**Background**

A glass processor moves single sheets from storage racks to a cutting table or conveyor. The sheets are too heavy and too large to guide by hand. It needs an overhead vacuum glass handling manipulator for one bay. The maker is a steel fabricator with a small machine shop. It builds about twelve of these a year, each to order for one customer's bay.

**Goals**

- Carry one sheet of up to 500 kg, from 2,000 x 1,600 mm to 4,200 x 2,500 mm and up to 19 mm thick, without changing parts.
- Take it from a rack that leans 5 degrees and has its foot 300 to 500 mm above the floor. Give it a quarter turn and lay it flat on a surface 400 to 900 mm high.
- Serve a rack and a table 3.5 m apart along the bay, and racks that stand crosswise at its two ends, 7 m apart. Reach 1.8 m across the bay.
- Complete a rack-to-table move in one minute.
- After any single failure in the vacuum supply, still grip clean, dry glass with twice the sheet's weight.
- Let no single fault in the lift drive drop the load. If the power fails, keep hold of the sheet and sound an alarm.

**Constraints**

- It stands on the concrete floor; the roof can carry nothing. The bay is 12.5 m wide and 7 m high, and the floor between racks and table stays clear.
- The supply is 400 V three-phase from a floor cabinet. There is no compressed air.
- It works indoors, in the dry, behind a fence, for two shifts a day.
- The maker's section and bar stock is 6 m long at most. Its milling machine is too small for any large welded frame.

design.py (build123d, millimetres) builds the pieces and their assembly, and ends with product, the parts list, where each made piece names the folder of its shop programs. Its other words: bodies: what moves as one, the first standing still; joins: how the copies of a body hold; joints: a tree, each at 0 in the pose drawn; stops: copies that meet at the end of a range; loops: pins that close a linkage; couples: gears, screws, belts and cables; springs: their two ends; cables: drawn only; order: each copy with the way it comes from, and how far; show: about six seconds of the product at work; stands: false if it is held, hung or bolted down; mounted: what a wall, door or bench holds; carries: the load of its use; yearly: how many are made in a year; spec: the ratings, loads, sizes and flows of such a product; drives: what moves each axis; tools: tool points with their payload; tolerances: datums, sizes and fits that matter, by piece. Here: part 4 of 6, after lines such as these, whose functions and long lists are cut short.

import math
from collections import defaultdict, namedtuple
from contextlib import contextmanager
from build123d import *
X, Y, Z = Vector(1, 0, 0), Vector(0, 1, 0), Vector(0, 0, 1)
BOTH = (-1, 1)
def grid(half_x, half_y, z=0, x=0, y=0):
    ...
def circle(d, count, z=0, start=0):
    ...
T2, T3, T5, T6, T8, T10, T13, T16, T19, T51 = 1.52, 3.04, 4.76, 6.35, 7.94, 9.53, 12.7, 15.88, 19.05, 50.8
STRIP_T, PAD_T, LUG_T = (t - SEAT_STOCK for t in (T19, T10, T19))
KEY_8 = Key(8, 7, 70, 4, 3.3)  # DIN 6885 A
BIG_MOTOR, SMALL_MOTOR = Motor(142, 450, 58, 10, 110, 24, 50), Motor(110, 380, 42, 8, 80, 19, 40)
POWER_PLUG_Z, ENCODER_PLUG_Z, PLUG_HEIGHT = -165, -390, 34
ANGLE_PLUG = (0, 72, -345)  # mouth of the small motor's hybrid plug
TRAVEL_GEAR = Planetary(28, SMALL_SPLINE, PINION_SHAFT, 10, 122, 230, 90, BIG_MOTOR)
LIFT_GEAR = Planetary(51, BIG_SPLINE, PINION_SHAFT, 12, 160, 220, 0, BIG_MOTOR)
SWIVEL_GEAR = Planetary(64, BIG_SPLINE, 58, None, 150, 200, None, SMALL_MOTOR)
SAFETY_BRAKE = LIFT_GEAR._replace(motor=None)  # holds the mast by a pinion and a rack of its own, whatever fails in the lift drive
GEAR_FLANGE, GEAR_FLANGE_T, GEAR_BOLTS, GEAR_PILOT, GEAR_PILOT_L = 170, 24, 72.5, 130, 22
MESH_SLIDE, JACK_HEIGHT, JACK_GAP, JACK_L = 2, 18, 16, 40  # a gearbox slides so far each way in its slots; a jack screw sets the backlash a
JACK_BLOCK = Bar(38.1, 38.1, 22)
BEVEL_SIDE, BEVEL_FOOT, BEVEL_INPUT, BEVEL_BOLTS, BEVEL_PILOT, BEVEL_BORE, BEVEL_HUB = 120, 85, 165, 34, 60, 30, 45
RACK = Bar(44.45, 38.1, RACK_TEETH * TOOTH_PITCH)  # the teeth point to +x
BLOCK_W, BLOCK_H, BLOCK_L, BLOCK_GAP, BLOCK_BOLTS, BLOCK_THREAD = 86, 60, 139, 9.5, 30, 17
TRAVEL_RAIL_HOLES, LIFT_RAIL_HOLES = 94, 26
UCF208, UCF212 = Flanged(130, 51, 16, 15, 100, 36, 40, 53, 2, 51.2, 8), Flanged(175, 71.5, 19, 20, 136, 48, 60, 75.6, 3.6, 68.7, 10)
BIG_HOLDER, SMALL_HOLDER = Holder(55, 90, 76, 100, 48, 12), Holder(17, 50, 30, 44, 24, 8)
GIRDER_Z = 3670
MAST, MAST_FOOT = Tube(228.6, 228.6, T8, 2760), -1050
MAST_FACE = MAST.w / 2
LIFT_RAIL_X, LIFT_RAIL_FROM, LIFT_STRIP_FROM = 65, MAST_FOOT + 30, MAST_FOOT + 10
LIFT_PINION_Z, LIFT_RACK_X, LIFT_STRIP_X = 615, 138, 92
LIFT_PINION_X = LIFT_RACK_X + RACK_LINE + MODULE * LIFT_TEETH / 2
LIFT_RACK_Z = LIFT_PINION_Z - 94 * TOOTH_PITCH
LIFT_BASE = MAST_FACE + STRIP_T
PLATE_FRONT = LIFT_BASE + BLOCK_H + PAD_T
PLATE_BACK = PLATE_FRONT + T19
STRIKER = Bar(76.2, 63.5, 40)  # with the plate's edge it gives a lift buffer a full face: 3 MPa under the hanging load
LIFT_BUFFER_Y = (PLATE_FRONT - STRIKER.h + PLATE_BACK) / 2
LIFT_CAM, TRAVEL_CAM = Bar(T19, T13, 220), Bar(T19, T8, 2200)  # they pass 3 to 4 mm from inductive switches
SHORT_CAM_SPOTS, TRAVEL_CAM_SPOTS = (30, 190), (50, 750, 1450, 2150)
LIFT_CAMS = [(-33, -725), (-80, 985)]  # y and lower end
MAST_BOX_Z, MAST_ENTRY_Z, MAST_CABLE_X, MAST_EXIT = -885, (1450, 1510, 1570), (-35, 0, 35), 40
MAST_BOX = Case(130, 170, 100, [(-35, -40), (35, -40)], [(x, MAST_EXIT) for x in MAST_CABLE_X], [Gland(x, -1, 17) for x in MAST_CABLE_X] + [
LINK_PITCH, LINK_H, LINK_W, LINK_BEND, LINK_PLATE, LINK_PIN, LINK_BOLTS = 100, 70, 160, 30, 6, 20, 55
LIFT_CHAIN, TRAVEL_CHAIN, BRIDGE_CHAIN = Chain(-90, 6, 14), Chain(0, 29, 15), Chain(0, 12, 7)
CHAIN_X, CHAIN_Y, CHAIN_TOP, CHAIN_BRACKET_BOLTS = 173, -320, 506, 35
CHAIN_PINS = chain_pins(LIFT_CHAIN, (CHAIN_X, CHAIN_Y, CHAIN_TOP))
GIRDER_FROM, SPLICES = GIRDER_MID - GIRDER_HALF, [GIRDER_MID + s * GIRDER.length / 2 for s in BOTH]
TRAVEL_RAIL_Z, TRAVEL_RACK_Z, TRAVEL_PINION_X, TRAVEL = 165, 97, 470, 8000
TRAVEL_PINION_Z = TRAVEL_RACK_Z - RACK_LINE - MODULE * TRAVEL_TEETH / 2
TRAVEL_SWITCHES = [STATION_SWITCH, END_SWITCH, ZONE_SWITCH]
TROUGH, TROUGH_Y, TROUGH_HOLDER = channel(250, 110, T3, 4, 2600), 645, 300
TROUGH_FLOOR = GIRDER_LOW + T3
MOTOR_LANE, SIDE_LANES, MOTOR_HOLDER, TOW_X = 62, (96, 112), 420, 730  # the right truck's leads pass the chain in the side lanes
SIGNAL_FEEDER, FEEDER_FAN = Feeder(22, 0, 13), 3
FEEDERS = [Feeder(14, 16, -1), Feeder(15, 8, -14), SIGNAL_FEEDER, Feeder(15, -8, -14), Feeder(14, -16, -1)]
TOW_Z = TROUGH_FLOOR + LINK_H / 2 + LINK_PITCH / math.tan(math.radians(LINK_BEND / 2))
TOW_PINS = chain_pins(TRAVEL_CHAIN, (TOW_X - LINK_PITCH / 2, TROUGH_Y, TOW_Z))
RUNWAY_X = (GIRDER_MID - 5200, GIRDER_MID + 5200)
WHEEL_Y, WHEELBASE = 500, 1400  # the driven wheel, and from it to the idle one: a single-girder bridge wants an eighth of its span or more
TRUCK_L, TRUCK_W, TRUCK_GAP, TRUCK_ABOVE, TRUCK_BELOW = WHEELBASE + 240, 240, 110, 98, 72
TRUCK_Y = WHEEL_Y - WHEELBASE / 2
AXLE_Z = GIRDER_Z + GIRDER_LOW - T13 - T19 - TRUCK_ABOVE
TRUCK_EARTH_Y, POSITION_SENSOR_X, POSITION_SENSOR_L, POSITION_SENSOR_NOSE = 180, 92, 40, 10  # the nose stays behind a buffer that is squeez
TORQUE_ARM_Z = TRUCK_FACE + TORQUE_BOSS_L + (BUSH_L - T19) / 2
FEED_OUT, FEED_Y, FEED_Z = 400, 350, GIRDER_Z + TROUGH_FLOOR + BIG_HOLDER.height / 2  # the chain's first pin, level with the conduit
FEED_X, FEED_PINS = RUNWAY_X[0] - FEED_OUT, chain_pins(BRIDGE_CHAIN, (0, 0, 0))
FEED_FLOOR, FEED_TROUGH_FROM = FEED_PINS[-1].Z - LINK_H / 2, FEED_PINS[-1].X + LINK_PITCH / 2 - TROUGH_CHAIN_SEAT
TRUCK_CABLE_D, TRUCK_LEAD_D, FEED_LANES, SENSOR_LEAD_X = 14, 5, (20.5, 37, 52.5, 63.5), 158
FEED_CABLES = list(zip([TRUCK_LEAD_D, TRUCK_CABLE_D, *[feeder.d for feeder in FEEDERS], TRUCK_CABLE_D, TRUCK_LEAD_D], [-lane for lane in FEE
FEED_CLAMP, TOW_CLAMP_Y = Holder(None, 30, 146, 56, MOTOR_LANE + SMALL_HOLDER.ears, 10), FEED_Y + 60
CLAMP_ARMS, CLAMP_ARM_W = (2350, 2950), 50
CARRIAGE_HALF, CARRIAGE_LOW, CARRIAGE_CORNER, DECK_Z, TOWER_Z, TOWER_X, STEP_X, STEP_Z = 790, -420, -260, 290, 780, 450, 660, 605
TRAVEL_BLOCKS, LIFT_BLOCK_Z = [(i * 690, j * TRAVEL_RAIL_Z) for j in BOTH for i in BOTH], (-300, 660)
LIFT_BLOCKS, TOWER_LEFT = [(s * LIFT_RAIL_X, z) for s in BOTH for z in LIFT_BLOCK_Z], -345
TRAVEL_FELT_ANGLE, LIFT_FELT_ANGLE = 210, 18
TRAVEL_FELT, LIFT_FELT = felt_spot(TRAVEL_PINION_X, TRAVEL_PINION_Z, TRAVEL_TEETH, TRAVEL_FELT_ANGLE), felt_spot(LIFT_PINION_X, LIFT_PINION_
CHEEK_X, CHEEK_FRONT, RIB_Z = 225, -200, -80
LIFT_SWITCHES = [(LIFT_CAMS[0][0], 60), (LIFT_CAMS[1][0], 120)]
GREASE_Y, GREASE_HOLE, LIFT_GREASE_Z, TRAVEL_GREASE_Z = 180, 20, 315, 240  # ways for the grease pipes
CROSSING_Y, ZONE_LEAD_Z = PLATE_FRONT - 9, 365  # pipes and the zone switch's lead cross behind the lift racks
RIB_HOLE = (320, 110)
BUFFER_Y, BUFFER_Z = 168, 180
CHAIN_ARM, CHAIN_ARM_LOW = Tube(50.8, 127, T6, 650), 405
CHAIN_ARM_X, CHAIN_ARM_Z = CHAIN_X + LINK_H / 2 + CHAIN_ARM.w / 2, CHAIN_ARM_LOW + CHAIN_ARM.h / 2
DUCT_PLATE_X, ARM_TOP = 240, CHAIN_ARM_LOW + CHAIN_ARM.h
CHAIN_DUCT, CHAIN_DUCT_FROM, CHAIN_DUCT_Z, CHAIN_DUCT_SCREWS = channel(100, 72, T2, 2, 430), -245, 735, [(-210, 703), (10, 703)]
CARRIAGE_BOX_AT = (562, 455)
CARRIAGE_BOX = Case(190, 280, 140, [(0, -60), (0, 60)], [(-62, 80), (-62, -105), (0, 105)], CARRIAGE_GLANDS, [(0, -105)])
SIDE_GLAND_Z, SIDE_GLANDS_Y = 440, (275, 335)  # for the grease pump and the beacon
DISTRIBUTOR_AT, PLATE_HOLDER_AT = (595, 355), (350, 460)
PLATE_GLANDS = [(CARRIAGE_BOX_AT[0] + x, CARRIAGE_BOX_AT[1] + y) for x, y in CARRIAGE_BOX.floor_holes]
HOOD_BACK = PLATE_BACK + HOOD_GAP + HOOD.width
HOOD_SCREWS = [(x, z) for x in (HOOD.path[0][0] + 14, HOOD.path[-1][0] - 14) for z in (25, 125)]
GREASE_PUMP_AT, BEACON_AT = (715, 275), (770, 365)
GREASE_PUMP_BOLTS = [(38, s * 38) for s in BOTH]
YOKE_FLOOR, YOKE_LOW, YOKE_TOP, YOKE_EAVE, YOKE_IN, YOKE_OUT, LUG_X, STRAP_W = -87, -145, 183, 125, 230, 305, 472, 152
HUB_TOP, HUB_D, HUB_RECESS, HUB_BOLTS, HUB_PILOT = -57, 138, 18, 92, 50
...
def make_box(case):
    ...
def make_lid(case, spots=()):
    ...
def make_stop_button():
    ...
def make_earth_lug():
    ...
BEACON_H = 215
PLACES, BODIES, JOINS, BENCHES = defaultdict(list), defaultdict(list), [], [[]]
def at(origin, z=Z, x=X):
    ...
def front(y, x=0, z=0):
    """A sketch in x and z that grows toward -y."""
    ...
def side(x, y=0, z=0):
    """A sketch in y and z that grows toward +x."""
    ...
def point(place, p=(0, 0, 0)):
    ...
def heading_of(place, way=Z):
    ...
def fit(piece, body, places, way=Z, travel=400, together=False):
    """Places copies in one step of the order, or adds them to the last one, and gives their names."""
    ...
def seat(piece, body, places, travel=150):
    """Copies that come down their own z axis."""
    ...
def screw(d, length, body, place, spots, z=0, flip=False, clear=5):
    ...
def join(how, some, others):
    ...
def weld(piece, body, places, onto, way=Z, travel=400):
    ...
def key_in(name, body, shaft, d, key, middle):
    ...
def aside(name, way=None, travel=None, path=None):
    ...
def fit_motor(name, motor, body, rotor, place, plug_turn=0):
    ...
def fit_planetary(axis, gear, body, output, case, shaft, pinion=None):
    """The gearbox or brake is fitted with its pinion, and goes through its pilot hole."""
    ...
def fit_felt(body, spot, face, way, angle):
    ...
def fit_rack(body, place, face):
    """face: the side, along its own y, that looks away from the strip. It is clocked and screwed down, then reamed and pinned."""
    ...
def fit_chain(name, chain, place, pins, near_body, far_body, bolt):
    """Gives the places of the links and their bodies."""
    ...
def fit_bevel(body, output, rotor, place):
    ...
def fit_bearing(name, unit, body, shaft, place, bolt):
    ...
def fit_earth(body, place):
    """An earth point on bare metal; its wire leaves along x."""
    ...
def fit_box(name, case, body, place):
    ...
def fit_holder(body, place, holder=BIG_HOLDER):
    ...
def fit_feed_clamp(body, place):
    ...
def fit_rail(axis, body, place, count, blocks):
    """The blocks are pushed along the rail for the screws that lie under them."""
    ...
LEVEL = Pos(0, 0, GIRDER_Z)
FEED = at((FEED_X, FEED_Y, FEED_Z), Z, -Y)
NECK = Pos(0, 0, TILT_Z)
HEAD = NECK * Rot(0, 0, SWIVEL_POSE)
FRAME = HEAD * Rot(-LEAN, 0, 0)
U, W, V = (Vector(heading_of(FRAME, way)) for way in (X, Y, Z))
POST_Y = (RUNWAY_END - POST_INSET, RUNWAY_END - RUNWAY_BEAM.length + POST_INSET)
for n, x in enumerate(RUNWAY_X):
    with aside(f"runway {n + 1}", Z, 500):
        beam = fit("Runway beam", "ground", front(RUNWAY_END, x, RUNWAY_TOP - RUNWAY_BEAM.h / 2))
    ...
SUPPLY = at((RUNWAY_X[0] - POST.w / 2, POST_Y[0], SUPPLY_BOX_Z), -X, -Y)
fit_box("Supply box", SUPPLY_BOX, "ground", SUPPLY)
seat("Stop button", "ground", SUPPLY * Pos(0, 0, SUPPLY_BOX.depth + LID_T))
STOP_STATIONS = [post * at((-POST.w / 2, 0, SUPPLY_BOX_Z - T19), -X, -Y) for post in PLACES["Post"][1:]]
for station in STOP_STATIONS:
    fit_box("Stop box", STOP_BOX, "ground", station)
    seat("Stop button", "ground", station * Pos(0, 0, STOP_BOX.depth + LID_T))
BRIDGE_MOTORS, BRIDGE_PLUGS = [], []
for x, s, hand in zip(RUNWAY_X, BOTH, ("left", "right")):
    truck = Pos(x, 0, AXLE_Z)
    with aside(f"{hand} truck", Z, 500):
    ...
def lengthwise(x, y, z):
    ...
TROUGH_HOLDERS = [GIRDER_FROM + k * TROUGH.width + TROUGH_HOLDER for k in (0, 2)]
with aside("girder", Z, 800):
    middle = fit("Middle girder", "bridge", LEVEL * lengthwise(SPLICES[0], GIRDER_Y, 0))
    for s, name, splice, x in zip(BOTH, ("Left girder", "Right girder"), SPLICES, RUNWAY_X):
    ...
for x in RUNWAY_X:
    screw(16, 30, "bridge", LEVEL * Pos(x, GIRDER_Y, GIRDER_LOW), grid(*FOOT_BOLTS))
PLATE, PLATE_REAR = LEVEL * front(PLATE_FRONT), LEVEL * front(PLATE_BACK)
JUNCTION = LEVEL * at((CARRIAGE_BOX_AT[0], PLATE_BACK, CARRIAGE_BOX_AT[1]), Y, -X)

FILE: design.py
with aside("carriage", -Y, 1200):
    plate = fit("Carriage plate", "carriage", PLATE_REAR)
    weld("Block pad", "carriage", [LEVEL * at((x, PLATE_BACK, z), Y) for x, z in TRAVEL_BLOCKS], plate, Y)
    weld("Block pad", "carriage", [LEVEL * at((x, PLATE_FRONT, z), -Y, Z) for x, z in LIFT_BLOCKS], plate, -Y)
    weld("Striker", "carriage", [LEVEL * Pos(0, PLATE_FRONT - STRIKER.h / 2, z) for z in (CARRIAGE_LOW, TOWER_Z - STRIKER.length)], plate, -Y)
    weld("Jack block", "carriage", [LEVEL * at((s * (LIFT_PINION_X + GEAR_FLANGE / 2 + JACK_GAP), PLATE_BACK + JACK_BLOCK.w / 2, LIFT_PINION_Z), X * s, Y) for s in BOTH], plate, Y)
    cheeks = weld("Left cheek", "carriage", LEVEL * side(-CHEEK_X), plate, -Y) + weld("Right cheek", "carriage", LEVEL * side(CHEEK_X - T13), plate, -Y)
    for s, wall in zip(BOTH, cheeks):
        ribs = [weld(name, "carriage", LEVEL * at((0, 0, z + T13 * (s < 0)), Z * s, X * s), plate + [wall], -Y)[0] for name, z in (("Lower rib", RIB_Z), ("Upper rib", DECK_Z - T13))]
        weld("Carriage end", "carriage", LEVEL * side(s * CARRIAGE_HALF - T13 * (s < 0)), plate + ribs, X * s)
    deck = weld("Deck", "carriage", LEVEL * Pos(0, 0, DECK_Z - T10), plate, Y)
    weld("Tow block", "carriage", LEVEL * Pos(TOW_X, TROUGH_Y, TOW_Z + LINK_H / 2), deck, -Z)
    arm = weld("Chain arm", "carriage", LEVEL * front(PLATE_FRONT, CHAIN_ARM_X, CHAIN_ARM_Z), plate + cheeks[1:])
    weld("Chain arm cap", "carriage", LEVEL * front(PLATE_FRONT - CHAIN_ARM.length, CHAIN_ARM_X, CHAIN_ARM_Z), arm, -Y)
    weld("Duct plate", "carriage", LEVEL * side(DUCT_PLATE_X), arm)
    fit("Chain duct", "carriage", LEVEL * at((DUCT_PLATE_X, CHAIN_DUCT_FROM, CHAIN_DUCT_Z), Y, -Z))
    screw(6, 8, "carriage", LEVEL * side(DUCT_PLATE_X), CHAIN_DUCT_SCREWS, -T2, True)
    with aside("mast", -Y, 1000):
        tube = fit("Mast", "mast", LEVEL * Pos(0, 0, MAST_FOOT))
        for s, name in zip(BOTH, ("Lift strip", "Lift rack strip")):
            weld(name, "mast", LEVEL * at((s * LIFT_STRIP_X, MAST_FACE + T19 / 2, LIFT_STRIP_FROM), Z, -X), tube, Y)
        end = weld("Mast end", "mast", LEVEL * Pos(0, 0, MAST_FOOT - T19), tube, -Z)
        weld("Mast end", "mast", LEVEL * Pos(0, 0, MAST_FOOT + MAST.length), tube)
        weld("Chain bracket", "mast", LEVEL * Pos(0, 0, CHAIN_PINS[-1].Z - LINK_PITCH / 2 - CHAIN_BRACKET_BOLTS), tube, -Y)
        halves = weld("Front housing", "mast", Pos(0, -HOUSING_W / 2, HOUSING_LOW), end, -Y)
        halves += weld("Rear housing", "mast", at((0, HOUSING_W / 2, HOUSING_LOW), Z, -X), end + halves, Y)
        weld("Housing foot", "mast", NECK * Pos(0, 0, COLLAR_TOP), halves, -Z)
        for s in (1, -1):
            fit_rack("mast", LEVEL * at((s * LIFT_RACK_X, LIFT_BASE + RACK.h / 2, LIFT_RACK_Z), Z, X * s), s)
        for y, z in LIFT_CAMS:
            fit("Lift cam", "mast", LEVEL * at((MAST_FACE + LIFT_CAM.h / 2, y, z), Z, Y), X)
            seat("Sunk screw M6x20", "mast", [LEVEL * side(MAST_FACE + LIFT_CAM.h, y, z + spot) for spot in SHORT_CAM_SPOTS])
        for s in BOTH:
            fit_rail("Lift", "mast", LEVEL * at((s * LIFT_RAIL_X, LIFT_BASE, LIFT_RAIL_FROM), Y, Z), LIFT_RAIL_HOLES, [z - LIFT_RAIL_FROM for z in LIFT_BLOCK_Z])
        for z, way in ((MAST_FOOT, Z), (MAST_FOOT + MAST.length, -Z)):
            seat("Lift buffer", "mast", LEVEL * at((0, LIFT_BUFFER_Y, z), way))
    screw(10, 40, "carriage", PLATE_REAR, [p for spot in LIFT_BLOCKS for p in grid(BLOCK_BOLTS, BLOCK_BOLTS, 0, *spot)], 0, True)
    fit_felt("travel felt", TRAVEL_FELT, PLATE_BACK, Y, TRAVEL_FELT_ANGLE)
    fit_felt("lift felt", LIFT_FELT, PLATE_FRONT, -Y, LIFT_FELT_ANGLE)
screw(10, 40, "carriage", PLATE, [p for spot in TRAVEL_BLOCKS for p in grid(BLOCK_BOLTS, BLOCK_BOLTS, 0, *spot)])
TRAVEL_AXIS, (BRAKE_AXIS, LIFT_AXIS) = (TRAVEL_PINION_X, PLATE_FRONT, TRAVEL_PINION_Z), ((s * LIFT_PINION_X, PLATE_BACK, LIFT_PINION_Z) for s in BOTH)
TRAVEL_MOTOR = fit_planetary("travel", TRAVEL_GEAR, "carriage", "travel pinion", LEVEL * at(TRAVEL_AXIS, Y, -X), LEVEL * at(TRAVEL_AXIS, Y, Z), "Travel pinion")
LIFT_MOTOR = fit_planetary("lift", LIFT_GEAR, "carriage", "lift pinion", LEVEL * at(LIFT_AXIS, -Y, X), LEVEL * at(LIFT_AXIS, -Y, -X), "Lift pinion")
fit_planetary("brake", SAFETY_BRAKE, "carriage", "brake pinion", *[LEVEL * at(BRAKE_AXIS, -Y, X)] * 2, "Lift pinion")
for axis, lean, way in ((TRAVEL_AXIS, -Y, -Z), (LIFT_AXIS, Y, X), (BRAKE_AXIS, Y, -X)):
    seat(f"Set screw M10x{JACK_L}", "carriage", LEVEL * at(Vector(axis) + lean * JACK_HEIGHT + way * (GEAR_FLANGE / 2 + JACK_L), way, Y), JACK_L)
fit("Hood", "carriage", LEVEL * front(HOOD_BACK), Y, 800)
screw(6, 12, "carriage", LEVEL, [(x, HOOD_BACK - z) for x, z in HOOD_SCREWS], DECK_Z + T3)
fit_box("Carriage box", CARRIAGE_BOX, "carriage", JUNCTION)
seat("Cable gland", "carriage", [PLATE * Pos(*spot) for spot in PLATE_GLANDS])
fit_holder("carriage", PLATE * Pos(*PLATE_HOLDER_AT) * Rot(0, 0, 90), SMALL_HOLDER)
seat("Grease pump", "carriage", LEVEL * Pos(*GREASE_PUMP_AT, DECK_Z))
screw(6, 12, "carriage", LEVEL * Pos(*GREASE_PUMP_AT, DECK_Z), GREASE_PUMP_BOLTS, 4)
seat("Grease distributor", "carriage", PLATE * Pos(*DISTRIBUTOR_AT))
screw(6, 12, "carriage", PLATE * Pos(*DISTRIBUTOR_AT), [(s * 48, 0) for s in BOTH], 4)
seat("Beacon pole", "carriage", LEVEL * Pos(*BEACON_AT, DECK_Z))
seat("Beacon", "carriage", LEVEL * Pos(*BEACON_AT, DECK_Z + BEACON_H))
for s in BOTH:
    seat("Carriage buffer", "carriage", LEVEL * at((s * CARRIAGE_HALF + s * T13, BUFFER_Y, BUFFER_Z), X * s, Y))
seat("Limit switch", "carriage", [LEVEL * side(CHEEK_X, *spot) for spot in LIFT_SWITCHES], 100)
seat("Limit switch", "carriage", [PLATE * Pos(*spot) for spot in TRAVEL_SWITCHES], 100)

# ---- Chains
LINKS, LINK_BODIES = fit_chain("link", LIFT_CHAIN, LEVEL, CHAIN_PINS, "carriage", "mast", 12)
TOW_LINKS, TOW_BODIES = fit_chain("tow link", TRAVEL_CHAIN, LEVEL, TOW_PINS, "carriage", "bridge", 16)
seat("Nut M6", "bridge", [TOW_LINKS[-1] * Pos(LINK_PITCH / 2, s * LINK_BOLTS, LINK_H / 2 + T3) for s in BOTH], 30)
FEED_LINKS, FEED_BODIES = fit_chain("feed link", BRIDGE_CHAIN, FEED, FEED_PINS, "bridge", "ground", 16)
seat("Nut M6", "ground", [FEED_LINKS[-1] * Pos(LINK_PITCH / 2, s * LINK_BOLTS, LINK_H / 2 + T3) for s in BOTH], 30)
for z in CLAMP_ARMS:
    fit_feed_clamp("ground", at((FEED_X, POST_Y[0] + LINK_H / 2, z), -Y, Z))
TROUGH_CLAMP = FEED * Pos(FEED_TROUGH_FROM + MOTOR_HOLDER, 0, FEED_FLOOR)
fit_feed_clamp("ground", TROUGH_CLAMP)
seat("Nut M6", "ground", [TROUGH_CLAMP * at((0, s * FEED_CLAMP.ears, -T3), -Z) for s in BOTH], 30)
fit_feed_clamp("bridge", at((FEED_X, TOW_CLAMP_Y, FEED_Z + LINK_H / 2), -Z, Y))

# ---- Swivel
with aside("swivel", -Z, 700):
    spindle = fit("Spindle", "yoke", HEAD)
    lower, upper = NECK * at((0, 0, LOWER_CONE_Z + TAPER_T), -Z), NECK * Pos(0, 0, UPPER_CUP_Z)
    join("press", fit("Swivel bearing cone", "yoke", lower), spindle)
    with aside("neck", Z, 500):
        neck = fit("Neck", "mast", NECK)
        weld("Swivel dog", "mast", NECK * Pos(0, -SWIVEL_DOG_R, SWIVEL_DOG_LOW), neck, -Y)
        join("press", seat("Swivel bearing cup", "mast", lower), neck)
        seat("Bearing spacer", "yoke", HEAD, 400)  # its rim stays between the cups
        join("press", seat("Swivel bearing cup", "mast", upper), neck)
        join("press", fit("Shaft seal", "mast", NECK * Pos(0, 0, NECK_LOW), -Z), neck)
    seat("Swivel bearing cone", "yoke", upper)
    seat("Tab washer", "yoke", HEAD * Pos(0, 0, UPPER_CUP_Z + TAPER_T))
    seat("Lock nut", "yoke", HEAD * Pos(0, 0, UPPER_CUP_Z + TAPER_T + TAB_WASHER_T))
    seat("Neck head", "mast", NECK)
    seat("Collar", "mast", NECK)
    screw(12, 100, "mast", NECK, NECK_HOLES[0].spots, COLLAR_TOP - COLLAR_SINK)
    seat("Grease nipple", "mast", [NECK * at(spot, NIPPLE_WAY, Z) for spot in NIPPLES], 30)
    join("press", seat("Sight plug", "mast", NECK * at(SIGHT_HOLE.spots[0], -Y), 30), ["Neck head-1"])
    SWIVEL_MOTOR = fit_planetary("swivel", SWIVEL_GEAR, "mast", "yoke", NECK * at((0, 0, COLLAR_TOP), -Z, -X), HEAD * at((0, 0, COLLAR_TOP), -Z))
for k in range(4):
    screw(12, 30, "mast", NECK, COLLAR_BOLTS[k::4], COLLAR_TOP + T13)
fit_box("Mast box", MAST_BOX, "mast", LEVEL * front(-MAST_FACE, 0, MAST_BOX_Z))
seat("Cable gland", "mast", [front(-HOUSING_W / 2, 0, HOUSING_LOW + HOUSING_GLAND_Z)] + [LEVEL * front(-MAST_FACE, x, z) for x, z in zip(MAST_CABLE_X, MAST_ENTRY_Z)])
fit_earth("mast", at((0, HOUSING_W / 2, HOUSING_LOW + HOUSING_EARTH_Z), Y, Z))
for s in BOTH:
    fit_holder("mast", at((s * HOUSING_W / 2, 0, HOUSING_LOW + HOUSING_HOLDER_Z), X * s, Z))

# ---- Yoke and tilt drive
CYCLO, TILT_OUTPUT = HEAD * side(-LUG_FACE), FRAME * side(-LUG_FACE)

TILT_GEAR = HEAD * at((-LUG_FACE - CYCLO_L - BELL_L, 0, 0), -X, -Y)
ACROSS = Vector(heading_of(HEAD, Y))
with aside("yoke", -Z, 400):
    hub = fit("Yoke hub", "yoke", HEAD)
    straps = weld("Inner strap", "yoke", HEAD * front(STRAP_W / 2), hub, -Z) + weld("Outer strap", "yoke", HEAD * front(STRAP_W / 2), hub, -Z)
    sides = weld("Yoke side", "yoke", HEAD * front(-STRAP_W / 2), straps, -ACROSS) + weld("Yoke side", "yoke", HEAD * front(STRAP_W / 2 + T10), straps, ACROSS)
    weld("Drive lug", "yoke", CYCLO, straps + sides, -U)
    weld("Bearing lug", "yoke", HEAD * side(LUG_X), straps + sides, U)
    swivel_stops = [HEAD * front(YOKE_FACE + T19, s * SWIVEL_DOG_R, SWIVEL_BUFFER_Z) for s in BOTH]
    tilt_stops = [HEAD * Rot(0, 0, turn) * side(-BRACKET_FACE) for turn in (0, 180)]
    weld("Swivel stop", "yoke", swivel_stops, sides[1:], ACROSS)
    weld("Tilt stop", "yoke", tilt_stops[0], sides[1:], ACROSS)
    weld("Tilt stop", "yoke", tilt_stops[1], sides[:1], -ACROSS)
    seat("Head buffer", "yoke", [stop * Pos(0, 0, T19) for stop in swivel_stops])
    seat("Head buffer", "yoke", [stop * at(TILT_STOP_HOLES[0].spots[0], -Y) for stop in tilt_stops])
    join("press", seat("Dowel", "yoke", HEAD * Pos(DOWEL_AT) * Pos(0, 0, -DOWEL_L / 2)), hub)
screw(16, 100, "yoke", HEAD, circle(HUB_BOLTS, 6), YOKE_LOW + HUB_RECESS, True)
fit("Tilt reducer", "yoke", CYCLO, -U)
fit("Tilt reducer output", "frame", TILT_OUTPUT, together=True)
fit("Tilt reducer input", "tilt shaft", CYCLO * Rot(0, 0, 180), together=True)
screw(12, 90, "yoke", CYCLO, DRIVE_LUG_HOLES[0].spots, -CYCLO_L, True)
fit("Drive bracket", "frame", FRAME * side(-BRACKET_FACE), U, 30)
screw(16, 110, "frame", TILT_OUTPUT, circle(OUTPUT_BOLTS, 8), OUTPUT_SEAT, True)
key_in("Key 8", "tilt shaft", CYCLO * Rot(0, 0, 180), BEVEL_BORE, KEY_8, CYCLO_KEY_Z)
with aside("tilt gear", -U, 400):
    fit_bevel("yoke", "tilt shaft", "tilt rotor", TILT_GEAR)
    seat("Tilt bell", "yoke", CYCLO * Pos(0, 0, -CYCLO_L - BELL_L))
    screw(10, 70, "yoke", TILT_GEAR, grid(BEVEL_BOLTS, BEVEL_BOLTS), -BELL_FLOOR, True)
screw(8, 25, "yoke", CYCLO, CYCLO_HOLES.spots, -CYCLO_L - BELL_FLANGE, True, BELL_L + BEVEL_SIDE)
TILT_MOTOR = fit_motor("Small servo", SMALL_MOTOR, "yoke", "tilt rotor", TILT_GEAR * BEVEL_SEAT.location, 180)
with aside("idle bracket", path=[U * -75, (U + Z) * -15, Z * -300]):  # pressed together on the bench
    join("press", fit("Idle bracket", "frame", FRAME * side(BRACKET_FACE - T51)), seat("Tilt pin", "frame", FRAME * side(BRACKET_FACE)))
fit_bearing("Tilt bearing", UCF212, "yoke", "frame", HEAD * at((LUG_FACE, 0, 0), X, -Z), (16, 40))
LUG_MID = LUG_X + LUG_T / 2
fit_earth("yoke", HEAD * at((-LUG_MID, LUG_EARTH_Y, YOKE_TOP), Z, -X))
fit("Conduit stand", "yoke", HEAD * front(STAND.width / 2, -LUG_MID, YOKE_TOP))
screw(6, 16, "yoke", HEAD, [(-LUG_MID, s * BIG_HOLDER.ears) for s in BOTH], YOKE_TOP + T6)
YOKE_HOLDERS = [Vector(STAND_HOLDER_X - LUG_MID, 0, YOKE_TOP + STAND_H), Vector(LUG_MID, 0, YOKE_TOP)]
for spot in YOKE_HOLDERS:
    fit_holder("yoke", HEAD * Pos(spot))

# ---- Suction frame
BEAM_WAYS = (-X, X, Z, Z, Z)  # how the hose passes each cup of a beam; the upper ones keep clear of the tilt motor
ARM_STATIONS = [(s * x, z, X * s, x == ARM_CUPS[-1]) for s in BOTH for z in ARM_ROWS for x in ARM_CUPS]  # x, z, the hose's way, and whether it ends here
BEAM_STATIONS = [(x, z, way, z == cups[-1]) for x, cups in BEAMS for z, way in zip(cups, BEAM_WAYS)]
STATIONS = ARM_STATIONS + BEAM_STATIONS
CUP_BODIES = [f"cup {k + 1}" for k in range(len(STATIONS))]
BACKS, BEAM_BACKS, PAD_FACES, PANEL_FACE = (FRAME * front(y) for y in (FRAME_BACK, FRAME_FRONT, PADS_Y, PANEL_Y))
CONTROL = PANEL_FACE * Pos(*FRAME_BOX_AT)


def stations(spots, y, way):
    return [FRAME * at((x, y, z), way) for x, z, *_ in spots]


with aside("frame", W, 600):
    rails = [fit(name, "frame", FRAME * lengthwise(-RAIL_HALF, FRAME_Y, z), W)[0] for name, z in (("Upper rail", UPPER_RAIL_Z), ("Vacuum rail", VACUUM_RAIL_Z), ("Lower rail", LOWER_RAIL_Z))]
    tank = weld("Reservoir", "frame", FRAME * lengthwise(RESERVOIR_FROM, FRAME_Y, RESERVOIR_Z), rails[1:2], W)
    shorts = {}
    for s, name in zip(BOTH, ("Left upright", "Right upright")):
        weld("Rail plug", "frame", FRAME * at((s * RAIL_HALF, FRAME_Y, VACUUM_RAIL_Z), X * -s, Z), rails[1:2], U * s)
        upright = weld(name, "frame", FRAME * Pos(s * UPRIGHT_X, FRAME_Y, -UPRIGHT.length / 2), rails, U * s)
        weld("Arm pad", "frame", [FRAME * at((s * (UPRIGHT_X + FRAME_TUBE / 2), FRAME_Y, z), X * s, Z) for z in ARM_ROWS], upright, U * s)
        for k in BOTH:
            weld("Frame cap", "frame", FRAME * at((s * UPRIGHT_X, FRAME_Y, k * UPRIGHT.length / 2), Z * k), upright, V * k)
        shorts[s] = weld("Short rail", "frame", FRAME * at((s * RAIL_HALF, FRAME_Y, SHORT_RAIL_Z), X * -s, Z * s), upright, W)
        weld("Frame cap", "frame", FRAME * at((s * (RAIL_HALF - SHORT_RAIL.length), FRAME_Y, SHORT_RAIL_Z), X * -s, Z), shorts[s], W)
        weld("Frame cap", "frame", FRAME * at((RESERVOIR_FROM + RESERVOIR.length * (s > 0), FRAME_Y, RESERVOIR_Z), X * s, Z), tank, W)
    pads = weld("Bracket pad", "frame", [BACKS * Pos(s * BRACKET_X, BRACKET_BOLTS[1]) for s in BOTH], rails[:2], -W)
    weld("Horn pad", "frame", BACKS * Pos(*HORN_AT), rails[1:2], -W)
    beams = {}
    for x, cups in BEAMS:
        foot = FRAME * Pos(x, FRAME_FRONT + BEAM.h / 2, BEAM_FROM)
        beams[x] = weld("Inner beam" if cups is INNER_CUPS else "Outer beam", "frame", foot, rails + shorts[x // abs(x)], W)
        weld("Beam cap", "frame", [foot * Pos(0, 0, z) for z in (-T3, BEAM.length)], beams[x], W)
        weld("Beam sleeve", "frame", stations([(x, z) for z in cups], FRAME_FRONT, Y), beams[x], W, 100)
        weld("Tapped pad", "frame", [BEAM_BACKS * Pos(*spot) for spot in BEAM_PADS if spot[0] == x], beams[x], -W, 100)
    weld("Tapped pad", "frame", [BACKS * Pos(HOSE_POST_X, z) for z in HOSE_POST_SCREWS], rails[:1], -W, 100)
    for z, rail in ((UPPER_RAIL_Z, rails[:1]), (SHORT_RAIL_Z, shorts[1])):
        weld("Tapped pad", "frame", FRAME * at((RISER_X, FRAME_FRONT, z), Y), rail, W, 100)
    for _, x, z in SENSORS:
        weld("Sensor tab", "frame", BEAM_BACKS * Pos(x - SENSOR_REACH, z), beams[x], -W)
    for s in BOTH:
        for z in ARM_ROWS:
            root = FRAME * at((s * ARM_FROM, FRAME_Y, z), X * s, Z * -s)
            with aside(f"arm {len(PLACES['Arm']) + 1}", U * s, 200):
                arm = fit("Arm", "frame", root)
                weld("Arm root", "frame", root * Pos(0, 0, -T10), arm, U * -s)
                weld("Arm cap", "frame", root * Pos(0, 0, ARM.length), arm, U * s)
                weld("Arm sleeve", "frame", stations([(s * x, z) for x in ARM_CUPS], FRAME_Y - ARM.h / 2, Y), arm, W, 100)
            screw(12, 25, "frame", root, [(k * ARM_BOLTS, 0) for k in BOTH])
    for s, pad in zip(BOTH, pads):
        join("press", seat("Dowel", "frame", BACKS * Pos(s * BRACKET_X, BRACKET_DOWEL_Z, LUG_T - DOWEL_L / 2)), [pad])
    seat("Grommet", "frame", [BACKS * Pos(s * UPRIGHT_X, z) for s in BOTH for z in ARM_ROWS])
    for s in BOTH:
        seat("Small grommet", "frame", [FRAME * at((s * RAIL_HALF, ARM_LANE_Y, z), X * -s, Z) for z in ARM_LANES], 50)
    fit("Guide", "frame", stations(ARM_STATIONS, GUIDE_FROM, Y), W, 150)
    fit("Guide", "frame", stations(BEAM_STATIONS, GUIDE_FROM + GUIDE_L, -Y), -W, 150)
    seat("Guide nut", "frame", stations(ARM_STATIONS, FRAME_Y - ARM.h / 2, -Y))
    seat("Guide nut", "frame", stations(BEAM_STATIONS, FRAME_FRONT + BEAM.h, Y))
    seat("Stem", CUP_BODIES, stations(STATIONS, GUIDE_FROM, Y), 200)
    seat("Stem nut", CUP_BODIES, stations(STATIONS, GUIDE_FROM, -Y))
    seat("Cup spring", "frame", stations(STATIONS, GUIDE_FROM + GUIDE_L, Y))
    fit("Riser duct", "frame", FRAME * Pos(RISER_X, FRAME_FRONT + TAPPED_PAD_T, RISER_FROM), W)  # before the cups, as a lip reaches over it
    screw(6, 8, "frame", BEAM_BACKS, [(RISER_X, z) for z in (UPPER_RAIL_Z, SHORT_RAIL_Z)], -TAPPED_PAD_T - T2, True)
    seat("Cup", CUP_BODIES, stations(STATIONS, CUP_PLANE - CUP_H, Y))
    for body, (x, z, way, last) in zip(CUP_BODIES, STATIONS):
        seat("Elbow" if last else "Tee", body, FRAME * at((x, GUIDE_FROM - STEM_END, z), -Y, -way))
    for name, fold, start, z in (("Hose duct", HOSE_DUCT, HOSE_DUCT_FROM, HOSE_DUCT_Z), ("Wire duct", WIRE_DUCT, WIRE_DUCT_FROM, WIRE_DUCT_Z)):
        fit(name, "frame", FRAME * at((start, PADS_Y - fold.path[-1][0] - T2 / 2, z + fold.path[0][1] / 2), X, -Y), -W)
        screw(6, 8, "frame", PAD_FACES, [(x, z) for x, _ in BEAMS], T2)
    seat("Valve plate", "frame", PAD_FACES)
    screw(6, 16, "frame", PANEL_FACE, PANEL_SCREWS)
    for n, spot in enumerate(MANIFOLDS):
        base = PANEL_FACE * Pos(*spot)
        with aside(f"manifold {n + 1}", -W, 200):
            fit("Manifold", "frame", base * side(0, 0, MANIFOLD.h / 2))
            seat("Branch valve", "frame", [base * at((x, 0, MANIFOLD.h), Z, Y) for x in MANIFOLD_PORTS])
            seat("Gauge", "frame", base * Pos(GAUGE_PORT, 0, MANIFOLD.h))
            seat("Vacuum switch", "frame", base * at((0, 0, GALLERY_H), -X, Y))
            seat("Filter", "frame", base * side(MANIFOLD.length, 0, GALLERY_H))
        screw(5, 40, "frame", base, [(x, MANIFOLD_SCREW_X) for x in MANIFOLD_SCREWS], MANIFOLD.h)
    for pump, valve in zip(PUMPS, VALVES):
        seat("Vacuum pump", "frame", PANEL_FACE * Pos(*pump))
        screw(5, 16, "frame", PANEL_FACE * Pos(*pump), PUMP_BOLTS, UNIT_FOOT)
        seat("Check valve", "frame", PANEL_FACE * Pos(*pump) * side(PUMP_HEAD / 2, 0, PUMP_PORT_H), 30)
        seat("Solenoid valve", "frame", PANEL_FACE * Pos(*valve))
        screw(5, 35, "frame", PANEL_FACE * Pos(*valve), VALVE_BOLTS, 27)
    seat("Tee", "frame", [BACKS * Pos(*spot) for spot in TANK_PORTS])
    seat("Vacuum switch", "frame", [BACKS * Pos(*spot) for spot in TANK_SWITCHES])
    seat("Terminal row", "frame", PANEL_FACE * Pos(*TERMINALS_AT))
    screw(5, 16, "frame", PANEL_FACE * Pos(*TERMINALS_AT), [(0, s * TERMINALS_BOLTS) for s in BOTH], UNIT_FOOT)
    seat("Horn", "frame", BACKS * Pos(*HORN_AT, T10))
    screw(6, 12, "frame", BACKS * Pos(*HORN_AT, T10), HORN_PAD_HOLES[0].spots, 4)
    seat("Hose post", "frame", BACKS * Pos(HOSE_POST_X, 0, TAPPED_PAD_T))
    screw(6, 16, "frame", BACKS, [(HOSE_POST_X, z) for z in HOSE_POST_SCREWS], TAPPED_PAD_T + T10)
    fit_holder("frame", BACKS * Pos(HOSE_POST_X, 0, TAPPED_PAD_T + T10), SMALL_HOLDER)
    seat("Box plate", "frame", PAD_FACES)
    screw(6, 16, "frame", PANEL_FACE, BOX_PLATE_SCREWS)
    fit_box("Frame box", FRAME_BOX, "frame", CONTROL)
    seat("Signal lamp", "frame", CONTROL * Pos(*LAMP_AT, FRAME_BOX.depth + LID_T))
    for name, x, z in SENSORS:
        seat(name, "frame", BEAM_BACKS * Pos(x - SENSOR_REACH, z, T6))
screw(16, 80, "frame", FRAME * front(BRACKET_BACK + BRACKET_SINK), [(s * BRACKET_X, z) for s in BOTH for z in BRACKET_BOLTS])

# ======== Cables and hoses
CABLES = []
ORANGE, GREY, BLACK, HOSE, EARTH, PIPE = "#e8591c plastic", "grey plastic", "black plastic", "#9a9690 plastic", "#8fbf2a plastic", "zinc steel"
# The cable ties that hold hoses and leads along beams, ducts and loops are not drawn


def mark(body, place, spot, way):
    return [body, point(place, spot), heading_of(place, Vector(way).normalized())]


def run(body, place, d, *corners):
    """The marks of straight runs whose corners have a radius of a little over three diameters."""
    spots = [Vector(p) for p in corners]
    ways = [(b - a).normalized() for a, b in zip(spots, spots[1:])]
    marks = [(spots[0], ways[0])]
    for spot, a, b in zip(spots[1:], ways, ways[1:]):
        back = 3.3 * d * math.tan(math.radians(a.get_angle(b)) / 2)
        marks += [(spot - a * back, a), (spot + b * back, b)] if back > 0.5 else []
    return [mark(body, place, *m) for m in marks + [(spots[-1], ways[-1])]]


def cable(d, finish, *runs):
    CABLES.append({"d": d, "finish": finish, "through": [m for marks in runs for m in marks]})


def lead(d, finish, body, place, *corners):
    cable(d, finish, run(body, place, d, *corners))


def gland(place, case, k, beyond=None):
    """A point so far beyond a gland's wall, or the terminal behind it."""
    beyond = beyond or (TERMINAL_W - case.h) / 2
    return Vector(point(place, gland_foot(case, k) + Y * (case.glands[k][1] * beyond)))


# Runway to bridge, and along the trough to the carriage
WORLD, RISE = Location(), Z * GIRDER_Z
LANE_Z, CONDUIT_ENDS = GIRDER_Z + TROUGH_FLOOR + SMALL_HOLDER.height / 2, [x + s * 60 for s, x in zip(BOTH, TROUGH_HOLDERS)]


def trailing(bodies, links, lane):
    return [mark(body, link, (LINK_PITCH / 2, lane, 0), -X) for body, link in zip(bodies[::-1], links[::-1])]


def to_bridge(k, turn, *onward):
    """From a gland of the supply box out to the clamps, up into the runway's trough, through the bridge chain and the tow arm's clamp; turn: the y and z at which it leaves its lane."""
    (d, lane), start = FEED_CABLES[k], gland(SUPPLY, SUPPLY_BOX, k)
    x, low = FEED_X + lane, FEED_Z + FEED_PINS[-1].Z
    return (run("ground", WORLD, d, start, gland(SUPPLY, SUPPLY_BOX, k, 80), (x, start.Y, CLAMP_ARMS[0] - 290), (x, POST_Y[0], CLAMP_ARMS[0] - 60), (x, POST_Y[0], low), (x, FEED_Y - FEED_PINS[-1].X, low))
            + trailing(FEED_BODIES, FEED_LINKS, lane) + run("bridge", WORLD, d, (x, FEED_Y, FEED_Z), (x, TOW_CLAMP_Y + 35, FEED_Z), (x, *turn), *onward))


for k, (feeder, arch) in enumerate(zip(FEEDERS, (110, 86, 110, 110, 86))):
    d, y, z, lane = feeder.d, TROUGH_Y + feeder.across, FEED_Z + feeder.up, TROUGH_Y + FEEDER_FAN * feeder.across
    top, end = gland(JUNCTION, CARRIAGE_BOX, 6 + k, arch), gland(JUNCTION, CARRIAGE_BOX, 6 + k)
    cable(d, GREY if feeder is SIGNAL_FEEDER else ORANGE, to_bridge(2 + k, (lane, FEED_Z), (CONDUIT_ENDS[0] - 20, y, z), (CONDUIT_ENDS[1], y, z)), trailing(TOW_BODIES, TOW_LINKS, lane - TROUGH_Y),
          run("carriage", WORLD, d, (TOW_PINS[0].X, lane, GIRDER_Z + TOW_Z), (top.X, lane, GIRDER_Z + TOW_Z), (top.X, lane, GIRDER_Z + DECK_Z + 50), (top.X, lane - 140, top.Z), top, end))
for s, k, x, plug in zip(BOTH, (7, 1), RUNWAY_X, BRIDGE_PLUGS):
    y, clear = TROUGH_Y + s * MOTOR_LANE, GIRDER_FROM + MOTOR_HOLDER + 90
    power, signal = (TROUGH_Y + lane for lane in SIDE_LANES)
    along = [(clear, y, LANE_Z)] + [(clear + 300, power, LANE_Z), (plug.X, power, LANE_Z)] * (s > 0)
    cable(TRUCK_CABLE_D, ORANGE, to_bridge(k, (y, LANE_Z), *along, (*along[-1][:2], plug.Z + 110), plug + Z * 110, plug))
    y, outside, tail = y + 22, x + s * SENSOR_LEAD_X, Vector(x + s * POSITION_SENSOR_X, TRUCK_Y + TRUCK_L / 2 + T13 - POSITION_SENSOR_L, AXLE_Z)
    along = [(y, LANE_Z), (clear, y, LANE_Z), (clear + 300, signal, LANE_Z), (outside, signal, LANE_Z)] if s > 0 else [(tail.Y, AXLE_Z + 70)]
    cable(TRUCK_LEAD_D, BLACK, to_bridge(k - s, *along, (outside, tail.Y, AXLE_Z + 70), tail - Y * 22, tail))
lead(54, BLACK, "bridge", WORLD, *[(x, TROUGH_Y, FEED_Z) for x in CONDUIT_ENDS])  # fixed conduit up to the travel chain
lead(5, BLACK, "ground", SUPPLY, (0, 0, SUPPLY_BOX.depth + LID_T - 45), (0, 0, 70))  # stop button to terminal rail
for station in STOP_STATIONS:
    lead(5, BLACK, "ground", station, (0, 0, STOP_BOX.depth + LID_T - 45), (0, 0, 24), (0, 20 - STOP_BOX.h / 2, 24))  # stop button to socket

# Earth wires, from each lug to a box's terminal rail or a motor's earth terminal
WIRE_H = EARTH_LUG_D / 2 + 0.2
MOTOR_OUT, MOTOR_AHEAD = TORQUE_ARM_Z + T19 + BEVEL_SIDE / 2, WHEEL_Y - SMALL_MOTOR.side / 2 - TRUCK_EARTH_Y
EARTH_WAYS = [("ground", [(42, 0, WIRE_H), (42, SUPPLY_BOX.earths[0][1] - TERMINAL_W / 2, WIRE_H)]),
              *[("bridge", [(MOTOR_OUT, 0, WIRE_H), (MOTOR_OUT, s * 200, 80), (MOTOR_OUT, s * MOTOR_AHEAD, 80)]) for s in BOTH],
              ("carriage", [(42, 0, WIRE_H), (42, CARRIAGE_BOX.earths[0][1] + TERMINAL_W / 2, 20)]),
              ("mast", [(40, 0, WIRE_H), (70, 24, 20), (70, 24, (SMALL_MOTOR.side - HOUSING_W) / 2)]),
              ("yoke", [(90, 0, WIRE_H), (150, 90, 15), (LUG_T / 2 + CYCLO_L + BELL_L + (BEVEL_SIDE - SMALL_MOTOR.side) / 2, 90, 15)])]
for place, (body, way) in zip(PLACES["Earth lug"], EARTH_WAYS):
    lead(4, EARTH, body, place, (EARTH_LUG_L, 0, WIRE_H), *way)

# On the carriage
POWER_HOLE, ENCODER_HOLE, SWITCH_HOLE = (Vector(CARRIAGE_BOX_AT[0] + x, PLATE_BACK + depth, CARRIAGE_BOX_AT[1] + z) for (x, z), depth in zip(CARRIAGE_BOX.floor_holes, (84, 56, 25)))
POWER_END, ENCODER_END, SWITCH_END = (Vector(p.X, p.Y, CARRIAGE_BOX_AT[1] + math.copysign(TERMINAL_W / 2, p.Z - CARRIAGE_BOX_AT[1])) for p in (POWER_HOLE, ENCODER_HOLE, SWITCH_HOLE))
PLUGS = [(0, BIG_MOTOR.side / 2 + PLUG_HEIGHT, z) for z in (POWER_PLUG_Z, ENCODER_PLUG_Z + 20)]
power, encoder = (Vector(point(PLACES["Big servo"][0], p)) - RISE for p in PLUGS)
cable(15, ORANGE, run("carriage", LEVEL, 15, POWER_END, POWER_HOLE, POWER_HOLE - Y * 115), [mark("carriage", LEVEL, *m) for m in (((485, -20, 590), -Y), ((475, -205, 380), -Z), (power, -Z))])
lead(9, BLACK, "carriage", LEVEL, ENCODER_END, ENCODER_HOLE, ENCODER_HOLE - Y * 325, (505, -110, 190), encoder + Z * 50, encoder)
for k, d, finish, p in ((4, 15, ORANGE, PLUGS[0]), (0, 9, BLACK, PLUGS[1])):
    plug, top = Vector(point(PLACES["Big servo"][1], p)), gland(JUNCTION, CARRIAGE_BOX, k, 85)
    lead(d, finish, "carriage", WORLD, gland(JUNCTION, CARRIAGE_BOX, k), top, (top.X, plug.Y, top.Z), plug + Z * 75, plug)
top, plug = gland(JUNCTION, CARRIAGE_BOX, 5, 125), Vector(BRAKE_AXIS) + RISE + Y * (SAFETY_BRAKE.length + PLUG_HEIGHT)
lead(6, BLACK, "carriage", WORLD, gland(JUNCTION, CARRIAGE_BOX, 5), top, (top.X, HOOD_BACK + 40, top.Z), (plug.X, HOOD_BACK + 40, top.Z), (plug.X, HOOD_BACK + 40, plug.Z), plug)  # safety brake
tails = [[(CHEEK_X + 25, y, z), (CHEEK_X + 60, y, z)] for y, z in LIFT_SWITCHES] + [[(x, PLATE_FRONT - 25, z), (x, PLATE_FRONT - 60, z)] for x, z in TRAVEL_SWITCHES]
for tail, (dx, dy, _) in zip(tails, circle(8, len(tails))):
    x, y, rib = PLATE_HOLDER_AT[0] + dx, PLATE_FRONT - SMALL_HOLDER.height / 2 + dy, math.copysign(RIB_HOLE[0], tail[0][0]) + dx
    end = SWITCH_HOLE + Vector(dx, 0, dy)
    across = [(x, y, 400)] if rib > 0 else [(*spot, ZONE_LEAD_Z) for spot in ((-CHEEK_X, CROSSING_Y), (165, CROSSING_Y), (200, GREASE_Y), (x, y))]
    lead(4, BLACK, "carriage", LEVEL, *tail, (rib, RIB_HOLE[1] + dy, 230), (rib, RIB_HOLE[1] + dy, 320), *across, (x, y, end.Z), (end.X, y - 35, end.Z), end, SWITCH_END + X * dx)
for start, y in zip(([(GREASE_PUMP_AT[0] - 42, GREASE_PUMP_AT[1])], [(BEACON_AT[0] - 23, BEACON_AT[1]), (725, BEACON_AT[1]), (695, SIDE_GLANDS_Y[1])]), SIDE_GLANDS_Y):
    lead(5, BLACK, "carriage", LEVEL * Pos(0, 0, SIDE_GLAND_Z), *start, (CARRIAGE_BOX_AT[0] + CARRIAGE_BOX.w / 2 - 15, y))
lead(6, HOSE, "carriage", LEVEL, (GREASE_PUMP_AT[0], GREASE_PUMP_AT[1] - 42, 400), (GREASE_PUMP_AT[0], PLATE_FRONT - 32, 400), (DISTRIBUTOR_AT[0] + 60, PLATE_FRONT - 32, 400))

for (x, z), (dx, dy, _) in zip(TRAVEL_BLOCKS, grid(2.5, 2.5)):  # a steel pipe from the distributor to each rail block
    s, outlet, y, behind, level = math.copysign(1, x), DISTRIBUTOR_AT[0] + dx, GREASE_Y + dy, PLATE_BACK + 16 + dx, TRAVEL_GREASE_Z + dy
    lead(4, PIPE, "carriage", LEVEL, (outlet, y, DISTRIBUTOR_AT[1]), (outlet, y, level), (outlet, behind, level), (s * 555, behind, level), (s * 555, behind, z), (x - s * BLOCK_L / 2, behind, z))
    outlet, level, port = outlet - 20, LIFT_GREASE_Z - dx, LIFT_BLOCK_Z[dx < 0] + math.copysign(BLOCK_L / 2, dx)
    lead(4, PIPE, "carriage", LEVEL, (outlet, y, DISTRIBUTOR_AT[1]), (outlet, y, level), (200, y, level), (165, CROSSING_Y + dy, level), (s * LIFT_RAIL_X, CROSSING_Y + dy, level), (s * LIFT_RAIL_X, y, port))
outlet, behind, before = DISTRIBUTOR_AT[0] - 7, PLATE_BACK + 8, PLATE_FRONT - 6  # and one to the axle of each felt pinion
lead(4, PIPE, "carriage", LEVEL, (outlet, GREASE_Y, DISTRIBUTOR_AT[1]), (outlet, GREASE_Y, TRAVEL_GREASE_Z), (outlet, behind, TRAVEL_GREASE_Z), (outlet, behind, 150),
     (TRAVEL_FELT[0], behind, 150), (TRAVEL_FELT[0], behind, TRAVEL_FELT[1] + 10))
lead(4, PIPE, "carriage", LEVEL, (DISTRIBUTOR_AT[0] - 30, before, 376), (LIFT_FELT[0], before, 376), (LIFT_FELT[0], before, LIFT_FELT[1] - 10))

# Through the lift chain, down the mast and on to the swivel motor, the tilt motor and the frame
HOLDER_X, HOLDER_Z, GLAND_Z = HOUSING_W / 2 + BIG_HOLDER.height / 2, HOUSING_LOW + HOUSING_HOLDER_Z - GIRDER_Z, HOUSING_LOW + HOUSING_GLAND_Z - GIRDER_Z
CONDUIT_SAGS = [[((-180, 40, 600), (-0.05, 0, -1)), ((-345, -5, 425), (-1, -0.1, 0))], [((340, -160, 660), (0, 0, -1)), ((250, -20, 350), (0.3, 0.4, -1))]]  # slack for the whole swivel


def conduit(s, y=0):
    clamp = YOKE_HOLDERS[s > 0] + Vector(0, y, BIG_HOLDER.height / 2)
    return ([mark("mast", LEVEL, (s * HOLDER_X, y, HOLDER_Z + dz), -Z) for dz in (55, -55)] + [mark("yoke", HEAD, Vector(spot) + Y * y, way) for spot, way in CONDUIT_SAGS[s > 0]]
            + [mark("yoke", HEAD, clamp + X * (s * dx), X * s) for dx in (-50, 60)])


def to_frame(d, y, behind, terminal):
    """From the right conduit in a loop to the hose post, and down to the terminal row."""
    back, end = FRAME_BACK - TAPPED_PAD_T - T10 - SMALL_HOLDER.height / 2 - behind, Vector(TERMINALS_AT[0] - 21, PANEL_Y - 26, terminal)
    return ([mark("yoke", HEAD, (700, y, 225), (1, 0, -0.15)), mark("frame", FRAME, (935 + 2 * y, 20 - behind, 100), -Z)]
            + run("frame", FRAME, d, (800, back, 0), (610, back, 0), (610, back, -425), (240, back, -490), (240, end.Y, terminal), end))


for k, (d, finish) in enumerate(((14, ORANGE), (14, ORANGE), (16, GREY))):
    top, lane, x, y = gland(JUNCTION, CARRIAGE_BOX, 3 - k, 137) - RISE, DUCT_PLATE_X - 56 + 18 * k, MAST_CABLE_X[k], (48, 24, -20)[k]
    drop, entry = (x, -MAST_FACE - 56), MAST_ENTRY_Z[k]
    marks = run("carriage", LEVEL, d, gland(JUNCTION, CARRIAGE_BOX, 3 - k) - RISE, top, (lane, 300 + 20 * k, 756), (lane, CHAIN_Y + y, 756), (CHAIN_X, CHAIN_Y + y, 600), (CHAIN_X, CHAIN_Y + y, 500))
    marks += [mark(body, link, (LINK_PITCH / 2, y, 0), X) for body, link in zip(LINK_BODIES, LINKS)]
    down = [(CHAIN_PINS[-1].X, CHAIN_Y + y, CHAIN_PINS[-1].Z), (CHAIN_PINS[-1].X, CHAIN_Y + y, entry), (x, CHAIN_Y + y, entry), (x, -30, entry),
            (x, -30, MAST_BOX_Z + MAST_EXIT), (*drop, MAST_BOX_Z + MAST_EXIT)]
    if k == 1:
        plug = Vector(point(PLACES["Small servo"][2], ANGLE_PLUG)) - RISE
        cable(d, finish, marks, run("mast", LEVEL, d, *down, (*drop, -1080), (0, -190, GLAND_Z), (0, plug.Y, GLAND_Z), plug))
        continue
    s = k - 1
    marks += run("mast", LEVEL, d, *down, (*drop, -1055), (s * HOLDER_X, -160, -1055), (s * HOLDER_X, 0, -1055), (s * HOLDER_X, 0, -1120)) + conduit(s)
    cable(54, BLACK, conduit(s))  # corrugated conduit, drawn smooth
    if k == 0:
        plug = Vector(point(HEAD.inverse() * PLACES["Small servo"][3], ANGLE_PLUG))
        cable(d, finish, marks, run("yoke", HEAD, d, (-648, 0, 483), (-700, 0, 483), (-700, 0, 620), (plug.X, 0, 620), plug))
    else:
        cable(d, finish, marks, to_frame(d, 0, 0, -610))
for (x, _, _, height), y, behind, terminal in zip(MAST_BOX.glands[3:], (14, -14), (30, 40), (-640, -660)):  # each vacuum circuit's safety lead
    down, level = (x, -MAST_FACE - height), -1055 + y
    cable(8, GREY, run("mast", LEVEL, 16, (*down, MAST_BOX_Z - TERMINAL_W / 2), (*down, level), (HOLDER_X, -160, level), (HOLDER_X, y, level), (HOLDER_X, y, -1125)), conduit(1, y), to_frame(8, y, behind, terminal))

# Vacuum: pump, check valve, reservoir, valve, filter, manifold, branch valves, cups. Each circuit has alternate rows of arms, one inner and one outer beam: 17 cups.
# Every thread in the air path is made up with thread sealant
CUP_AT = {(x, z): body for body, (x, z, *_) in zip(CUP_BODIES, STATIONS)}
PORT_Y, BESIDE_Y, TEE_Y = PANEL_Y - MANIFOLD.h - FITTING_H, FRAME_FRONT + BEAM.h / 2, FRAME_BACK - FITTING_H


def from_cup(x, z, way):
    return [mark(CUP_AT[x, z], FRAME, Vector(x, FITTING_Y, z) + way * reach, way) for reach in (8, FITTING_REACH + 2)]


def to_cup(x, z, way):
    return [mark(CUP_AT[x, z], FRAME, Vector(x, FITTING_Y, z) - way * reach, way) for reach in (FITTING_REACH + 2, 8)]


def beside_beam(x, z, rise):
    """Where a hose turns in beside its beam, level with a cup or that much above it."""
    return [(x, FITTING_Y + (80 if rise else 30), z + rise), (x, BESIDE_Y, z + rise)]


for n, (x0, z0) in enumerate(MANIFOLDS):
    ports = iter(MANIFOLD_PORTS)
    for s, (beam_x, cups) in zip(BOTH, (BEAMS[2 * n], BEAMS[3 - 2 * n])):
        for row in (n, n + 2):
            x, z, lane = x0 + next(ports), ARM_ROWS[row], ARM_LANES[row]
            inner, outer = (s * reach for reach in ARM_CUPS)
            cable(HOSE_D, HOSE, run("frame", FRAME, HOSE_D, (x, PORT_Y, z0 + 8), (x, PORT_Y, lane), (x + s * 70, ARM_LANE_Y, lane), (s * UPRIGHT_X, ARM_LANE_Y, lane),
                                    (s * UPRIGHT_X, ARM_LANE_Y, z), (s * UPRIGHT_X, FITTING_Y, z), (s * (UPRIGHT_X + 40), FITTING_Y, z)), to_cup(inner, z, X * s))
            cable(HOSE_D, HOSE, from_cup(inner, z, X * s), [mark("frame", FRAME, ((inner + outer) / 2, 88, z - 28), X * s)], to_cup(outer, z, X * s))
        x, lane, beside = x0 + next(ports), BEAM_LANES[beam_x], beam_x + HOSE_BESIDE
        cable(HOSE_D, HOSE, run("frame", FRAME, HOSE_D, (x, PORT_Y, z0 + 8), (x, PORT_Y, lane), (beside, BEAM_LANE_Y, lane), (beside, BESIDE_Y + 4, lane), (beside, BESIDE_Y, cups[0]),
                                (beside, FITTING_Y + 30, cups[0])), to_cup(beam_x, cups[0], BEAM_WAYS[0]))
        for low, high, way_out, way_in in zip(cups, cups[1:], BEAM_WAYS, BEAM_WAYS[1:]):
            beside = beam_x + (way_out.X or 1) * HOSE_BESIDE
            cable(HOSE_D, HOSE, from_cup(beam_x, low, way_out), run("frame", FRAME, HOSE_D, *beside_beam(beside, low, 70 * way_out.Z), *beside_beam(beside, high, -70 * way_in.Z)[::-1]),
                  to_cup(beam_x, high, way_in))
    lead(HOSE_D, HOSE, "frame", PANEL_FACE, (x0 + MANIFOLD.length + 55, z0, GALLERY_H), (VALVES[n][0] - 35, z0, GALLERY_H))
PUMP_Y, VALVE_Y, PUMP_Z = PANEL_Y - PUMP_PORT_H, PANEL_Y - GALLERY_H, PUMPS[0][1]
lead(HOSE_D, HOSE, "frame", FRAME, (785, PUMP_Y, PUMP_Z), (830, PUMP_Y, PUMP_Z), (830, 55, PUMP_Z), (830, 55, -455), (625, 55, -455), (585, TEE_Y, RESERVOIR_Z), (TANK_PORTS[0][0] + 8, TEE_Y, RESERVOIR_Z))
lead(HOSE_D, HOSE, "frame", FRAME, (955, PUMP_Y, PUMP_Z), (1005, PUMP_Y, PUMP_Z), (1035, TEE_Y, -520), (1035, TEE_Y, VACUUM_RAIL_Z), (TANK_PORTS[1][0] + 8, TEE_Y, VACUUM_RAIL_Z))
for (x, z), valve, turn in zip(TANK_PORTS, VALVES, (985, 1015)):
    lead(HOSE_D, HOSE, "frame", FRAME, (x - 8, TEE_Y, z), (x - 55, TEE_Y, z), (x - 55, 40, -485), (turn, 40, -485), (turn, 40, valve[1]), (turn, VALVE_Y, valve[1]), (valve[0] + 35, VALVE_Y, valve[1]))

# Leads on the frame
row_x = TERMINALS_AT[0]
for (x, z), height, terminal in zip(PUMPS + VALVES, (130, 130, 72, 72), (-588, -603, -678, -738)):
    lead(6, BLACK, "frame", PANEL_FACE, (x, z, height), (x, z, height + 28), (row_x, terminal, height + 28), (row_x, terminal, TERMINALS_H))
for (x, z), terminal in zip(MANIFOLDS, (-648, -708)):
    lead(4, BLACK, "frame", PANEL_FACE, (x - 40, z, GALLERY_H), (x - 58, z, GALLERY_H), (x - 58, z, 75), (row_x, terminal, 75), (row_x, terminal, TERMINALS_H))
for (x, z), terminal in zip(TANK_SWITCHES, (-618, -633)):
    top = PANEL_Y - FRAME_BACK + 40
    lead(4, BLACK, "frame", PANEL_FACE, (x, z, top), (x, z, 145), (row_x - 30, -540, 145), (row_x - 30, terminal, 145), (row_x, terminal, 100), (row_x, terminal, TERMINALS_H))
lead(4, BLACK, "frame", PANEL_FACE, (HORN_AT[0], HORN_AT[1] - 95, 95), (HORN_AT[0], -510, 125), (row_x, -573, 125), (row_x, -573, TERMINALS_H))
LAMP_TAIL = FRAME_BOX.depth + LID_T - 35
lead(3, BLACK, "frame", CONTROL, (*LAMP_AT, LAMP_TAIL), (*LAMP_AT, LAMP_TAIL - 8), (*LAMP_PLUG, BOARD_Z + 12), (*LAMP_PLUG, BOARD_Z + BOARD_T))
PLUG_ROW = FRAME_BOX_AT[1] + BOARD_PLUG_Y
ENTRIES = [[(FRAME_BOX_AT[0] + x, PANEL_Y - height, z) for height, z in ((56, -965), (56, PLUG_ROW), (BOARD_PLUG_TOP, PLUG_ROW))] for x, *_ in FRAME_BOX.glands]
lead(10, BLACK, "frame", FRAME, (row_x - 21, PANEL_Y - 26, -693), (270, PANEL_Y - 26, -693), (270, 60, -785), (ENTRIES[0][0][0], 60, -895), *ENTRIES[0])
for (_, x, z), entry, lane in zip(SENSORS, ENTRIES[:0:-1], (RISER_X + 8, RISER_X - 8, 0, 0)):
    x, drop = x - SENSOR_REACH, entry[0][0]
    if z > 0:
        way = [(x, 15, 880), (x, 215, 830), (lane, 215, 830), (lane, 170, 770), (lane, 170, -940), (lane, entry[0][1], -940), (drop, entry[0][1], -940), *entry[1:]]
    else:
        way = [(x, 15, -930), (drop, 40, -930), *entry] if x > 0 else [(x - 12, 15, -960), (x - 12, 110, WIRE_DUCT_Z), (drop, 110, WIRE_DUCT_Z), *entry]
    lead(5, BLACK, "frame", FRAME, (x, FRAME_FRONT - T6 - SENSOR_TAIL, z), (x, 15, z), *way)


def copies(name, piece):
    return [place * piece for place in PLACES[name]]


if __name__ == "__main__":
    assembly = Compound(children=[
        *copies("Runway beam", make_runway_beam()),  # Runway beam
        *copies("Post", make_post()),  # Post
        *copies("Base plate", make_base_plate()),  # Base plate
        *copies("Brace", make_brace()),  # Brace
        *copies("Crane rail", make_crane_rail()),  # Crane rail
        *copies("Runway stop", make_runway_stop()),  # Runway stop
        *copies("Trough hanger", make_trough_hanger()),  # Trough hanger
        *copies("Runway trough", make_trough()),  # Runway trough
        *copies("Clamp arm", make_clamp_arm()),  # Clamp arm
        *copies("Supply box", make_box(SUPPLY_BOX)),  # Supply box
        *copies("Screw M6x10", make_cap_screw(6, 10)),  # Screw M6x10
        *copies("Earth lug", make_earth_lug()),  # Earth lug
        *copies("Screw M6x12", make_cap_screw(6, 12)),  # Screw M6x12
        *copies("Supply box lid", make_lid(SUPPLY_BOX, [(0, 0)])),  # Supply box lid
        *copies("Screw M4x16", make_cap_screw(4, 16)),  # Screw M4x16
        *copies("Stop button", make_stop_button()),  # Stop button
        *copies("Stop box", make_box(STOP_BOX)),  # Stop box
        *copies("Stop box lid", make_lid(STOP_BOX, [(0, 0)])),  # Stop box lid
        *copies("Truck top", make_truck_top()),  # Truck top
        *copies("Truck side", make_truck_side()),  # Truck side
        *copies("Truck end", make_truck_end()),  # Truck end
